Hi, I'd like us to make a fold-up wall seat for people with a small shower or a narrow hallway. They need to sit down to wash or pull their boots on, and want the seat out of the way afterwards. It should look like furniture, not like a hospital aid. Think mid-priced, about 20,000 a year.

Folded, it can stand no more than 55 mm off the wall, and open no more than 400 mm. It has to fit a 500 mm wide gap and give at least 340 x 250 mm to sit on. The floor underneath must stay clear for mopping. Rate it for 100 kg, including someone perching on the front edge. A 150 kg person sitting normally mustn't break it. Open, it should be level within 3 degrees, empty or loaded.

People will work it with one wet hand, so no more than 40 N at the front edge. It should stay up by itself, and not drop if you let go halfway. Water must run off, and nothing that moves may scrape the tiles. It goes on solid walls at least 120 mm thick, with the four fixings we already pack: DIN 571 8 x 100 hex-head screws (head 5.5 mm high) with 18 x 1.5 mm washers, in 10 mm nylon plugs. Keep it under 3.5 kg, so one person can hold it up while marking the holes.

The designer's answer:

**What the sitter does to a seat with no leg**

The floor must stay clear, so the wall carries everything. A 100 kg sitter is 981 N. In the middle of the seat this acts about 170 mm ahead of the pivot, a moment of 981 x 0.17 = 167 N m. On the front edge it acts 303 mm ahead: 297 N m. These two moments load nearly every piece.

**Folding two layers into the depth of one**

1. *Two interleaving combs.* Seven fixed uprights and the seat's slats share one rod, and the slats fold into the gaps between the uprights. Folded depth is a 22 mm wall rail plus one 28 mm layer: 50 mm. With the slats folding in front of the uprights, the 55 mm limit would leave about 16 mm for each layer. The bore would then have under 4 mm of wood on each side, and bending stress in the slats would rise from 9 to about 32 MPa. A flap on folding brackets could also fit, but needs a catch to release, and water would lie on it.

2. *Bars and pitch.* Uprights and inner slats are 24 x 28 mm at a 50 mm pitch, with 1 mm between neighbours for swelling. Where the combs meet as they close, the bars' 2 mm edges would be hard on a finger, so these edges have a 5 mm radius. It starts 16 mm from the pivot, because the tails' stop faces must stay wide and the friction rings fill the flat of the bars' sides. The outer slats have it above and below, so that one piece, turned over, serves both sides. Open, the slats are 26 mm apart and water falls through. Six inner slats and two 28 mm outer ones make 382 mm, and the front rail is 410 mm long.

3. *Reach.* The seat gives 304 mm in front of the uprights and stands 354 mm from the wall. I don't use the full 400 mm, because every millimetre adds to the moment.

4. *Beech for all bars.* It is hard, machines cleanly and suits a mid-priced product. It moves with moisture and rots if it stays wet, so varnish must cover end grain and bores too.

**Stopping the seat with its own tails**

5. *Tails under the lower rail.* Each inner slat runs 27 mm behind the pivot and bears up against the lower wall rail. The sitter's weight closes the stop, so there is no latch. Side straps would have an arm of about 200 mm and pull only 0.8 kN in all, but they would run past the sitter's hips. The tails' arm is 20.5 mm, so they push with 167 / 0.0205 = 8.1 kN. Over six faces of 13 x 22.6 mm that is 4.6 MPa, or 8.2 MPa with the sitter on the front edge.

6. *Room to swing.* The tail's upper corner is 30.2 mm from the pivot and the wall is 36 mm away, which leaves 5.8 mm. A thicker rail would allow a longer tail and less force, but I keep the last 5 mm of folded depth for packing behind the rails on uneven tiles. The 9 mm behind the open tails would let in a finger, and a sitter's weight could shut the tails on it. A fixed finger guard behind the feet therefore closes this gap from below and at both sides. Its hollow runs round the pivot at a radius of 32 mm, 1.8 mm clear of the tails' corners, and slopes down to the front, so water runs out between the feet.

7. *Level under load.* The stop is set 0.4 mm low. The empty seat rests 1.6 degrees high (0.4 / 14 rad). A sitter takes up 0.35 mm of play in the bores and brings it almost exactly square.

**Getting 9 kN through wooden feet**

8. *An 8 mm stainless rod.* It carries 8.1 + 1.0 = 9.1 kN across twelve gaps, 0.76 kN at each, so an inner upright takes 1.5 kN. I estimate 150 MPa of bending in the rod, and 270 MPa with the load on the front edge, against at least 350 MPa for cold-drawn bar. A 12 mm rod would be stiffer, but would add 0.18 kg and take 2 mm more wood all round each bore, where the bars have under 10 mm on two sides.

9. *The feet.* They reach 34 mm below the pivot, and an 8.2 mm bore leaves 29.9 mm of wood under the rod. The slats' bores are 8.5 mm. Feet flush with the open seat's underside would leave only 9.9 mm. For those I estimate 5 MPa across the grain at the rated load, 7.5 MPa at 150 kg and nearly 9 MPa with 100 kg on the front edge, and clear hardwood splits from about 7 MPa. So the feet hang 20 mm below the seat. Even if the stress falls only in step with the depth of wood, the worst case is 9 x 9.9 / 29.9 = 3.0 MPa, and the other two are 1.7 and 2.5 MPa.

10. *The crossings.* The lower rail pulls up on the uprights with 8.1 / 7 = 1.2 kN at each crossing on average. A 6.3 x 38 confirmat screw and about 650 mm² of glue share it. The glue alone would see 1.8 MPa, or 3.2 MPa with the sitter on the front edge.

11. *The wall.* The load's moment about the wall face is 981 x 0.206 = 202 N m. The upper fixings sit 170 mm above the lower rail's bottom edge, so each is pulled with about 0.6 kN, or 1 kN with the sitter on the front edge. Their heads and washers, 7 mm high, lie in 8 mm recesses behind the folded slats.

**Holding still in wet wood**

12. *Friction at both ends of the rod.* A catch would hold the seat only when folded, and would let it drop from halfway. A 24 mm friction ring in each outer slat therefore rubs on the end upright. With 600 N, a friction of 0.35 and a mean radius of 10.1 mm, two rings give 4.3 N m. The seat's own weight makes 2.3 N m.

13. *Disc springs, set by the rod's length.* A plain nut would jam or go slack as the wood moves. Four springs at each end follow it. Both screws tighten home on the 361 mm rod, so nobody can overtighten the hinge.

**Making 380,000 bars a year**

- All bars: four-side moulder and cut to length, grain along the bar, one 2 mm edge radius. Widths must be held closely, because neighbours are only 1 mm apart.
- Uprights, slats, front rail and finger guard: CNC router. It also rounds the combs' meeting edges, and mills the guard's hollow lengthwise with a ball-nosed cutter. An inner slat's bore and stop face are cut from one zero, since they set the level and share the load between the tails.
- Wall rails: CNC borer, one hole pattern for both.
- Rod: drawn bar, sawn, faced, drilled and tapped.
- Bought: dowels, confirmat and M5 screws, washers, disc springs, friction rings.

**Putting the combs together**

1. Varnish the bars, keeping glue faces bare.
2. Dowel and glue the eight slats to the front rail on a dummy rod. Glue in the friction rings.
3. Set the uprights in a jig on a second dummy rod. Glue and screw on both wall rails, locating the lower one from the pivot. Glue the finger guard to the two end uprights, with its hollow centred on the dummy rod.
4. Interleave the combs and push the rod through behind a pointed pilot.
5. Add thrust washers, springs, end washers and screws at both ends, and tighten home.
6. Check the swing, and that all six tails bear.

**Where it stands against the brief**

The model that follows is still in beech; the change of wood named under the weak spots holds up its release.

| Target | Verdict |
|---|---|
| Folded 55 mm, open 400 mm | Met: 50 and 354 mm |
| 500 mm gap | Met: 410 mm |
| Sitting area 340 x 250 mm | Met: 382 x 304 mm at the narrowest |
| Clear floor | Met: no leg, and the feet end 20 mm below the seat |
| 100 kg in the middle | Carried by calculation: the rod sees 150 of 350 MPa, the feet 1.7 of about 7 MPa; to be tested |
| 100 kg on the front edge; 150 kg sitting normally | Carried by calculation: the feet see 3.0 MPa at worst and split from about 7 MPa. The tails may start to dent; to be tested |
| Level within 3 degrees | Met when empty: 1.6 degrees high. Loaded, it is about square before the wood gives; to be tested |
| 40 N by hand | Not met once the beech is soaked, as the combs could jam. Otherwise 22 N to lift (6.6 N m / 0.30 m), an estimated 27 N with swollen wood; friction to be tested |
| Stays up | Met: when folded, its weight stands over the pivot, and friction holds it there |
| Doesn't drop from halfway | Holds at a friction of 0.35; at 0.2 with shrunken wood it only just holds at 45 degrees and sinks from lower down. To be tested, and stronger disc springs worked out for that case |
| Water runs off | Met: 26 mm gaps |
| Clear of the tiles | Met: 5.8 mm, and still over 5 mm with the play in the bores |
| Our four fixings, 120 mm wall | They fit: 11 mm holes, heads below the surface, 84.5 mm of screw in the wall. Their hold isn't shown: the 1 kN pull has to be compared with the plug's rated load in the weakest wall |
| Under 3.5 kg | Met: about 3.2 kg |
| Mid-priced | Not costed; the cost at 20,000 a year has to be worked out with the new wood |
| Looks like furniture | Wooden bars throughout, with the rod's ends sunk in the outer slats; to be judged on a sample |

The weak spots:

- **Feet.** Their 3.0 MPa is an estimate for clear wood, and a crack or slanting grain at the rod would weaken them. Proof-load samples come before release.
- **Tails.** They may start to dent at 150 kg or with 100 kg on the front edge, and a sitter far to one side loads some of them more than others. They need a longer bearing face, which takes some of the packing depth, or a harder one; neither is in the model yet.
- **Fingers.** The closing combs can still pinch, and so can the tails as they pass the finger guard's lower edge. Only a lifting hand moves them that way, and the 5 mm radius makes the combs' pinch milder, but along the tails and at the friction rings the edges keep their 2 mm. This hazard stays open: a cover or wider gaps for the combs, and a softer lower edge on the guard, must be designed before release.
- **Varnish.** It is the only barrier to water. The 1 mm gaps take about 4% swelling, and soaked beech can exceed that. The combs would then jam, and rot could weaken the feet, so the bars and dowels need a durable wood that moves less, such as iroko; strength and price have to be worked out again.

design.py (build123d, millimetres) builds the pieces and their assembly, and ends with product, the parts list, where each made piece names the folder of its shop programs. Its other words: bodies: what moves as one, the first standing still; joins: how the copies of a body hold; joints: a tree, each at 0 in the pose drawn; holds_by: the pair that keeps a setting, or hand, or load; stops: copies that meet at the end of a range; order: each copy with the way it comes from, and how far; show: about six seconds of the product at work; stands: false if it is held, hung or bolted down; mounted: what a wall, door or bench holds; seat: steadied by a rider; carries: the load of its use; yearly: how many are made in a year; spec: the ratings, loads, sizes and flows of such a product.

FILE: design.py
"""Wall-mounted fold-up seat: two combs of wooden bars that interleave on one rod."""
from math import degrees

from build123d import *


WOOD = "beech"
EDGE_R = 2  # on the edges of all bars
MEET_R, MEET_START = 5, 16  # on the edges where the closing combs meet; it starts this far from the pivot, clear of the friction washers

# Both combs
BAR_W, BAR_D = 24, 28
GAP = 1  # between an upright and a slat: room for the bars to swell
PITCH = 2 * (BAR_W + GAP)
UPRIGHTS = 7
UPRIGHT_XS = [(i - (UPRIGHTS - 1) / 2) * PITCH for i in range(UPRIGHTS)]
INNER_XS = [x + PITCH / 2 for x in UPRIGHT_XS[:-1]]
STOP_Z = BAR_D / 2 - 0.5  # from the pivot to a tail's stop face, which is milled flat over nearly its whole width

# Wall frame
UPRIGHT_L, UPRIGHT_R = 303, 3
FOOT = 34  # from the pivot to an upright's lower end: the wood under the rod must not split
RAIL_L = (UPRIGHTS - 1) * PITCH + BAR_W
RAIL_H, RAIL_T = 34, 22  # 50 thick when folded; the finger guard closes the 9 behind the open tails
GUARD_H, GUARD_END = 46, 16  # from the feet's lower ends to 1 below the lower rail; solid at both ends, behind the end uprights
GUARD_R = 32  # its hollow, round the pivot, clears the tails' corners by 1.8
RAIL_SPACING = 153
SET_LOW = 0.4  # the stop lies this low, so that the tails bear flat once the bores' play is taken up
LOWER_RAIL_Z = STOP_Z - SET_LOW + RAIL_H / 2
RAIL_ZS = [LOWER_RAIL_Z, LOWER_RAIL_Z + RAIL_SPACING]
ANCHOR_XS = [INNER_XS[0], INNER_XS[-1]]
ANCHOR_D = 11  # for a hex-head screw DIN 571 8 x 100 in a 10 mm nylon wall plug, which needs no setting torque
ANCHOR_RECESS_D, ANCHOR_RECESS_DEPTH = 19, 8  # its head, 5.5, and a washer 8.4 x 18 x 1.5 lie below the folded slats
RECESS_D, HEAD_DEPTH = 10, 6  # each screw's head lies this far below the wall face
SCREW_D, SCREW_L, SCREW_HEAD_D = 6.3, 38, 9
SCREW_CORE_D, SCREW_PITCH, SCREW_NECK = 4.4, 3, 10
CLEARANCE_D = 6.4
RECESS_DEPTH = HEAD_DEPTH - (RECESS_D - SCREW_HEAD_D) / 2  # where the countersink begins
PILOT_D, PILOT_DEPTH = 4.8, 23

# Seat
REACH = 288  # from the pivot to the slats' front ends
TAIL = 27  # from the pivot to an inner slat's end
TAIL_R = 5  # on the tail's lower edge; the upper one stays square, to bear on the stop
STOP_END, RUN_OUT_R = 12, 8  # the stop face runs out this far behind the pivot
HEEL = 16  # from the pivot to an outer slat's end
OUTER_W = 28
OUTER_X = RAIL_L / 2 + GAP + OUTER_W / 2
SLAT_XS = [-OUTER_X, *INNER_XS, OUTER_X]
FRONT_L, FRONT_W = 410, 30
DOWEL_D, DOWEL_L, DOWEL_CHAMFER = 8, 40, 1  # two fluted dowels join each slat to the front rail
DOWEL_ZS = [-6, 6]
DOWEL_DEPTH = DOWEL_L / 2 + 1
GLUE_LINE = 0.1

# Pivot
ROD_D, ROD_CHAMFER = 8, 0.5  # cold-drawn bar
FOOT_BORE_D, BORE_D = 8.2, 8.5  # the rod bears in all 15 bores: closely in the feet, so as not to wedge them
COUNTERBORE_D, COUNTERBORE_DEPTH = 19, 16
STACK_X = OUTER_X + OUTER_W / 2 - COUNTERBORE_DEPTH  # a counterbore's floor
FRICTION_D, FRICTION_BORE, FRICTION_T = 24, 16, 2  # a ring of friction lining, glued into each outer slat
SPOT_FACE_D, SPOT_FACE_DEPTH = FRICTION_D + GLUE_LINE, FRICTION_T - GAP  # its seat
WASHER_D = 18  # of the flat washers on both sides of the disc springs
THRUST_BORE, THRUST_T = 8.4, 1.5  # on the counterbore's floor
WASHER_BORE, WASHER_T = 5.5, 2  # ISO 7094 M5, on the rod's end
DISCS = 4  # in series on each end of the rod; they follow the wood's movement
DISC_D, DISC_BORE, DISC_T = 18, 8.2, 0.8
DISC_FREE_H, DISC_H = 1.3, 1  # free and fitted: about 600 N
DISC_X = STACK_X + THRUST_T  # the first one's rim
ROD_L = 2 * (DISC_X + DISCS * DISC_H)  # it sets the springs: both screws are tightened home on its ends
BOLT_D, BOLT_L, BOLT_HEAD_D, BOLT_HEAD_H, BOLT_KEY = 5, 12, 9.5, 2.75, 3  # ISO 7380 M5, tightened to 3 N m
TAP_DRILL_D, TAP_DEPTH, TAP_DRILL_DEPTH = 4.2, 15, 19

LEAN = 5
PIVOT_Z = FOOT + 1
OPEN = degrees(SET_LOW / (BAR_D / 2)) - LEAN  # the tails first touch; the bores' play lets the seat down to square
FOLDED = 90 - LEAN


def make_upright():
    """Origin on the pivot; the wall is toward -y."""
    with BuildPart() as upright:
        with BuildSketch(Plane.YZ), Locations((0, UPRIGHT_L / 2 - FOOT)):
            RectangleRounded(BAR_D, UPRIGHT_L, UPRIGHT_R)
        extrude(amount=BAR_W / 2, both=True)
        fillet(upright.faces().filter_by(Axis.X).edges(), EDGE_R)
        with BuildSketch(Plane.XY.offset(MEET_START)):
            with Locations((-BAR_W / 2, BAR_D / 2), (BAR_W / 2, BAR_D / 2)):
                Rectangle(2 * MEET_R, 2 * MEET_R)
            RectangleRounded(BAR_W + 0.1, BAR_D + 0.1, MEET_R, mode=Mode.SUBTRACT)  # 0.1 over, so that the arcs cross the bar's faces
        extrude(amount=UPRIGHT_L, mode=Mode.SUBTRACT)
        with Locations(Plane.YZ):
            Hole(FOOT_BORE_D / 2)
        with Locations(Plane.XZ.offset(BAR_D / 2)), Locations(*[(0, z) for z in RAIL_ZS]):
            Hole(PILOT_D / 2, PILOT_DEPTH)
    return upright.part


def make_wall_rail():
    """Origin in the middle of the face that lies on the uprights."""
    with BuildPart() as rail:
        with BuildSketch(Plane.XZ):
            Rectangle(RAIL_L, RAIL_H)
        extrude(amount=RAIL_T)
        fillet(rail.edges() - rail.edges().filter_by(Axis.X).group_by(Axis.Y)[-1], EDGE_R)
        screws = [(x, 0) for x in UPRIGHT_XS]
        with Locations(Plane.XZ.offset(RAIL_T)), Locations(*screws):
            Hole(RECESS_D / 2, RECESS_DEPTH)
        with Locations(Plane.XZ.offset(RAIL_T - RECESS_DEPTH)), Locations(*screws):
            CounterSinkHole(CLEARANCE_D / 2, RECESS_D / 2, counter_sink_angle=90)
        with Locations(Plane.ZX), Locations(*[(0, x) for x in ANCHOR_XS]):
            CounterBoreHole(ANCHOR_D / 2, ANCHOR_RECESS_D / 2, ANCHOR_RECESS_DEPTH)
    return rail.part


def make_finger_guard():
    """Origin level with the pivot, on the face that lies on the uprights."""
    with BuildPart() as guard:
        with BuildSketch(Plane.XZ), Locations((0, GUARD_H / 2 - FOOT)):
            Rectangle(RAIL_L, GUARD_H)
        extrude(amount=RAIL_T)
        fillet(guard.edges() - guard.edges().filter_by(Axis.X).group_by(Axis.Y)[-1], EDGE_R)
        with BuildSketch(Plane.YZ), Locations((BAR_D / 2, 0)):
            Circle(GUARD_R)
        extrude(amount=RAIL_L / 2 - GUARD_END, both=True, mode=Mode.SUBTRACT)
    return guard.part


def slat(width, tail, lower_r, upper_r, meet_zs=(BAR_D / 2,)):
    """Origin on the pivot; the dowelled end points to +y."""
    with BuildPart() as bar:
        with BuildSketch(Plane.YZ) as side:
            with Locations((-tail, 0)):
                Rectangle(tail + REACH, BAR_D, align=(Align.MIN, Align.CENTER))
            fillet(side.vertices().sort_by_distance((-tail, -BAR_D / 2))[0], lower_r)
            if upper_r:
                fillet(side.vertices().sort_by_distance((-tail, BAR_D / 2))[0], upper_r)
        extrude(amount=width / 2, both=True)
        flanks = bar.faces().filter_by(Axis.X).edges()
        fillet(flanks - bar.faces().sort_by(Axis.Y)[-1].edges(), EDGE_R)
        with BuildSketch(Plane.XZ.offset(-MEET_START)):
            with Locations(*[(x, z) for x in (-width / 2, width / 2) for z in meet_zs]):
                Rectangle(2 * MEET_R, 2 * MEET_R)
            RectangleRounded(width + 0.1, BAR_D + 0.1, MEET_R, mode=Mode.SUBTRACT)
        extrude(amount=-REACH, mode=Mode.SUBTRACT)
        with Locations(Plane.ZX.offset(REACH)), Locations(*[(z, 0) for z in DOWEL_ZS]):
            Hole(DOWEL_D / 2, DOWEL_DEPTH)
        with Locations(Plane.YZ):
            Hole(BORE_D / 2)
    return bar.part


def make_inner_slat():
    """Its tail bears under the lower wall rail."""
    with BuildPart() as inner:
        add(slat(BAR_W, TAIL, TAIL_R, 0))
        with BuildSketch(Plane.YZ):
            SlotCenterPoint((-TAIL, STOP_Z + RUN_OUT_R), (-STOP_END, STOP_Z + RUN_OUT_R), 2 * RUN_OUT_R)
        extrude(amount=BAR_W / 2, both=True, mode=Mode.SUBTRACT)
    return inner.part


def make_outer_slat():
    """Turned over, the same piece serves the other side."""
    with BuildPart() as outer:
        add(slat(OUTER_W, HEEL, EDGE_R, EDGE_R, (-BAR_D / 2, BAR_D / 2)))  # either face can be the upper one
        with Locations(Plane.YZ.offset(OUTER_W / 2)):
            Hole(COUNTERBORE_D / 2, COUNTERBORE_DEPTH)
        with Locations(Plane.ZY.offset(OUTER_W / 2)):
            Hole(SPOT_FACE_D / 2, SPOT_FACE_DEPTH)
    return outer.part


def make_front_rail():
    """Origin in the middle of the face that lies on the slats."""
    with BuildPart() as rail:
        with BuildSketch(Plane.XZ):
            Rectangle(FRONT_L, BAR_D)
        extrude(amount=-FRONT_W)
        fillet(rail.edges(), EDGE_R)
        with Locations(Plane.XZ), Locations(*[(x, z) for x in SLAT_XS for z in DOWEL_ZS]):
            Hole(DOWEL_D / 2, DOWEL_DEPTH)
    return rail.part


def make_dowel():
    with BuildPart() as dowel:
        Cylinder((DOWEL_D - GLUE_LINE) / 2, DOWEL_L)
        chamfer(dowel.edges().filter_by(GeomType.CIRCLE), DOWEL_CHAMFER)
    return dowel.part


def make_pivot_rod():
    """Along z, tapped at both ends."""
    with BuildPart() as rod:
        with BuildSketch():
            Circle(ROD_D / 2)
        extrude(amount=ROD_L / 2, both=True)
        chamfer(rod.edges().filter_by(GeomType.CIRCLE), ROD_CHAMFER)
        with Locations(Plane.XY.offset(ROD_L / 2), Plane.YX.offset(ROD_L / 2)):
            CounterBoreHole(TAP_DRILL_D / 2, BOLT_D / 2, TAP_DEPTH, TAP_DRILL_DEPTH)
    return rod.part


def make_rail_screw():
    r, head_r, core_r = SCREW_D / 2, SCREW_HEAD_D / 2, SCREW_CORE_D / 2
    with BuildPart() as screw:
        with BuildSketch(Plane.XZ):
            Polygon((0, 0), (0, -SCREW_L), (core_r, -SCREW_L), (r, SCREW_PITCH - SCREW_L), (r, r - head_r), (head_r, 0), align=None)
        revolve(axis=Axis.Z)
        for plane in (Plane.XZ, Plane.YZ):  # cross recess
            with BuildSketch(plane):
                Polygon((-2.5, 0), (-0.8, -2.6), (0.8, -2.6), (2.5, 0), align=None)
            extrude(amount=0.5, both=True, mode=Mode.SUBTRACT)
    return screw.part


def make_pivot_screw():
    with BuildPart() as screw:
        with BuildSketch(Plane.XZ):
            with BuildLine():
                shank = Polyline((1.9, BOLT_HEAD_H), (0, BOLT_HEAD_H), (0, -BOLT_L), (BOLT_D / 2, -BOLT_L),
                                 (BOLT_D / 2, 0), (BOLT_HEAD_D / 2, 0), (BOLT_HEAD_D / 2, 0.4))
                RadiusArc(shank @ 0, shank @ 1, BOLT_D)
            make_face()
        revolve(axis=Axis.Z)
        with BuildSketch(Plane.XY.offset(BOLT_HEAD_H)):
            RegularPolygon(BOLT_KEY / 2, 6, major_radius=False)
        extrude(amount=-2, mode=Mode.SUBTRACT)
    return screw.part


def make_disc_spring():
    """As fitted, standing on its rim."""
    r, bore_r = DISC_D / 2, DISC_BORE / 2
    with BuildPart() as disc:
        with BuildSketch(Plane.XZ):
            Polygon((r, 0), (r, DISC_T), (bore_r, DISC_H), (bore_r, DISC_H - DISC_T), align=None)
        revolve(axis=Axis.Z)
    return disc.part


def washer(outside, bore, thickness):
    with BuildPart() as ring:
        with BuildSketch():
            Circle(outside / 2)
            Circle(bore / 2, mode=Mode.SUBTRACT)
        extrude(amount=thickness)
    return ring.part


def make_end_washer():
    return washer(WASHER_D, WASHER_BORE, WASHER_T)


def make_thrust_washer():
    return washer(WASHER_D, THRUST_BORE, THRUST_T)


def make_friction_washer():
    return washer(FRICTION_D, FRICTION_BORE, FRICTION_T)


if __name__ == "__main__":
    upright, wall_rail, rail_screw = make_upright(), make_wall_rail(), make_rail_screw()
    inner_slat, outer_slat, disc_spring = make_inner_slat(), make_outer_slat(), make_disc_spring()
    pivot_screw, end_washer, friction_washer = make_pivot_screw(), make_end_washer(), make_friction_washer()
    dowel, thrust_washer = make_dowel(), make_thrust_washer()
    seat = Location((0, 0, PIVOT_Z))
    frame = seat * Rot(X=-LEAN)
    sides = [seat * Rot(Y=180), seat]
    along_rod = Rot(Y=90)
    discs = [Pos(X=DISC_X + (i + i % 2) * DISC_H) * Rot(Y=90 * (-1) ** i) for i in range(DISCS)]
    head_y = HEAD_DEPTH - RAIL_T - BAR_D / 2
    assembly = Compound(children=[
        *[frame * Pos(X=x) * upright for x in UPRIGHT_XS],  # Upright
        *[frame * Pos(0, -BAR_D / 2, z) * wall_rail for z in RAIL_ZS],  # Wall rail
        *[frame * Pos(x, head_y, z) * Rot(X=90) * rail_screw for z in RAIL_ZS for x in UPRIGHT_XS],  # Rail screw
        frame * Pos(Y=-BAR_D / 2) * make_finger_guard(),  # Finger guard-1
        *[seat * Pos(X=x) * inner_slat for x in INNER_XS],  # Inner slat
        *[side * Pos(X=OUTER_X) * outer_slat for side in sides],  # Outer slat
        seat * Pos(Y=REACH) * make_front_rail(),  # Front rail-1
        *[seat * Pos(x, REACH, z) * Rot(X=90) * dowel for x in SLAT_XS for z in DOWEL_ZS],  # Dowel
        seat * along_rod * make_pivot_rod(),  # Pivot rod-1
        *[side * Pos(X=RAIL_L / 2) * along_rod * friction_washer for side in sides],  # Friction washer
        *[side * Pos(X=STACK_X) * along_rod * thrust_washer for side in sides],  # Thrust washer
        *[side * place * disc_spring for side in sides for place in discs],  # Disc spring
        *[side * Pos(X=ROD_L / 2) * along_rod * end_washer for side in sides],  # End washer
        *[side * Pos(X=ROD_L / 2 + WASHER_T) * along_rod * pivot_screw for side in sides],  # Pivot screw
    ])


def copies(name, count):
    return [f"{name}-{i + 1}" for i in range(count)]


uprights, rails = copies("Upright", UPRIGHTS), copies("Wall rail", len(RAIL_ZS))
rail_screws = copies("Rail screw", UPRIGHTS * len(RAIL_ZS))
inner_slats, outer_slats = copies("Inner slat", len(INNER_XS)), copies("Outer slat", 2)
slats = [outer_slats[0], *inner_slats, outer_slats[1]]
dowels = copies("Dowel", len(slats) * len(DOWEL_ZS))
friction_washers = copies("Friction washer", 2)
rod_ends = [[f"Thrust washer-{n}", *copies("Disc spring", n * DISCS)[-DISCS:], f"End washer-{n}", f"Pivot screw-{n}"] for n in (1, 2)]
from_wall = list(Vector(0, -1, 0).rotate(Axis.X, -LEAN))
wood = {"material": WOOD, "finish": "beech"}
dark = {"material": "stainless steel 304", "finish": "blackened steel"}  # black-oxidised stainless steel

product = {
    "name": "Wall-mounted fold-up slatted seat",
    "yearly": 20000,
    "pieces": {
        "Upright": {"folder": "upright", **wood},
        "Wall rail": {"folder": "wall_rail", **wood},
        "Finger guard": {"folder": "finger_guard", **wood},
        "Inner slat": {"folder": "inner_slat", **wood},
        "Outer slat": {"folder": "outer_slat", **wood},
        "Front rail": {"folder": "front_rail", **wood},
        "Pivot rod": {"folder": "pivot_rod", "material": "stainless steel 304", "finish": "stainless steel"},
        "Dowel": {"bought": f"fluted dowel DIN 68150, {DOWEL_D} x {DOWEL_L}", "material": "beech", "finish": "beech"},
        "Rail screw": {"bought": f"confirmat screw {SCREW_D} x {SCREW_L}, cross recess", **dark,
                       "threads": [{"male": True, "d": SCREW_D, "pitch": -SCREW_PITCH,
                                    "from": [0, 0, -SCREW_NECK], "to": [0, 0, -SCREW_L]}]},
        "Pivot screw": {"bought": f"ISO7380 M{BOLT_D}x{BOLT_L} with locking patch DIN 267-28", **dark},
        "End washer": {"bought": f"timber washer ISO 7094, {WASHER_BORE} x {WASHER_D} x {WASHER_T}", **dark},
        "Thrust washer": {"bought": f"plain washer {THRUST_BORE} x {WASHER_D} x {THRUST_T}", **dark},
        "Disc spring": {"bought": f"disc spring {DISC_D} x {DISC_BORE} x {DISC_T}, free height {DISC_FREE_H}",
                        "material": "stainless spring steel 301", "finish": "blackened steel"},
        "Friction washer": {"bought": f"friction lining washer {FRICTION_BORE} x {FRICTION_D} x {FRICTION_T}, friction 0.35 wet",
                            "material": "phenolic laminate", "finish": "brown plastic"},
    },
    "bodies": {
        "frame": uprights + rails + rail_screws + ["Finger guard-1"],
        "seat": slats + dowels + friction_washers + ["Front rail-1", "Pivot rod-1"] + rod_ends[0] + rod_ends[1],
    },
    # Waterproof glue holds the dowels, friction washers and finger guard, and stiffens the screwed crossings
    "joins": [[name, "Front rail-1", "glue"] for name in slats + dowels]
             + [[name, slats[i // len(DOWEL_ZS)], "glue"] for i, name in enumerate(dowels)]
             + [[*pair, "glue"] for pair in zip(friction_washers, outer_slats)]
             + [[name, rail, "glue"] for rail in rails for name in uprights]
             + [["Finger guard-1", name, "glue"] for name in (uprights[0], uprights[-1])],
    # Friction of about 4.3 N m keeps the empty seat up; a sitter is carried by the stop.
    # Both friction washers hold, and all six inner slats meet the upper rail; one of each is named
    "joints": [{"name": "fold", "type": "hinge", "on": "frame", "moves": "seat", "at": [0, 0, PIVOT_Z],
                "axis": [1, 0, 0], "range": [OPEN, FOLDED], "holds_by": ["Friction washer-1", "Upright-1"]}],
    "stops": [*[{"joint": "fold", "at": OPEN, "between": [name, "Wall rail-1"]} for name in inner_slats],
              {"joint": "fold", "at": FOLDED, "between": ["Inner slat-3", "Wall rail-2"]}],
    # Each comb is glued up on a dummy rod, and the pivot rod follows a pointed pilot through the bores
    "order": [
        {"group": "seat", "steps": [
            {"put": ["Front rail-1"]},
            {"put": dowels, "from": [0, -1, 0], "travel": 30},
            {"put": slats, "from": [0, -1, 0], "travel": 30},
            {"put": ["Friction washer-1"], "from": [1, 0, 0], "travel": 10},
            {"put": ["Friction washer-2"], "from": [-1, 0, 0], "travel": 10}]},
        {"put": uprights},
        {"put": rails, "from": from_wall, "travel": 30},
        {"put": ["Finger guard-1"], "from": from_wall, "travel": 30},
        {"put": rail_screws, "from": from_wall, "travel": 50},
        {"put": ["@seat"], "from": [0, 1, 0], "travel": 70},
        {"put": ["Pivot rod-1"], "from": [1, 0, 0], "travel": ROD_L + 20},
        *[{"put": [name], "from": [way, 0, 0], "travel": 30} for way, end in zip((-1, 1), rod_ends) for name in end],
    ],
    "show": [{"move": {"fold": OPEN}, "seconds": 0.6}, {"move": {"fold": FOLDED}, "seconds": 2.4},
             {"move": {"fold": FOLDED}, "seconds": 0.6}, {"move": {"fold": OPEN}, "seconds": 2.4}],
    "stands": False,
    "mounted": rails,  # by four hex-head screws in nylon plugs, which belong to the wall
    "carries": [{"on": slats, "newtons": 981}],
    "spec": {"size": [FRONT_L, None, None], "grams": 3200,
             "mates": [[rail, f"holes {ANCHOR_XS[1] - ANCHOR_XS[0]:g}"] for rail in rails]},
}
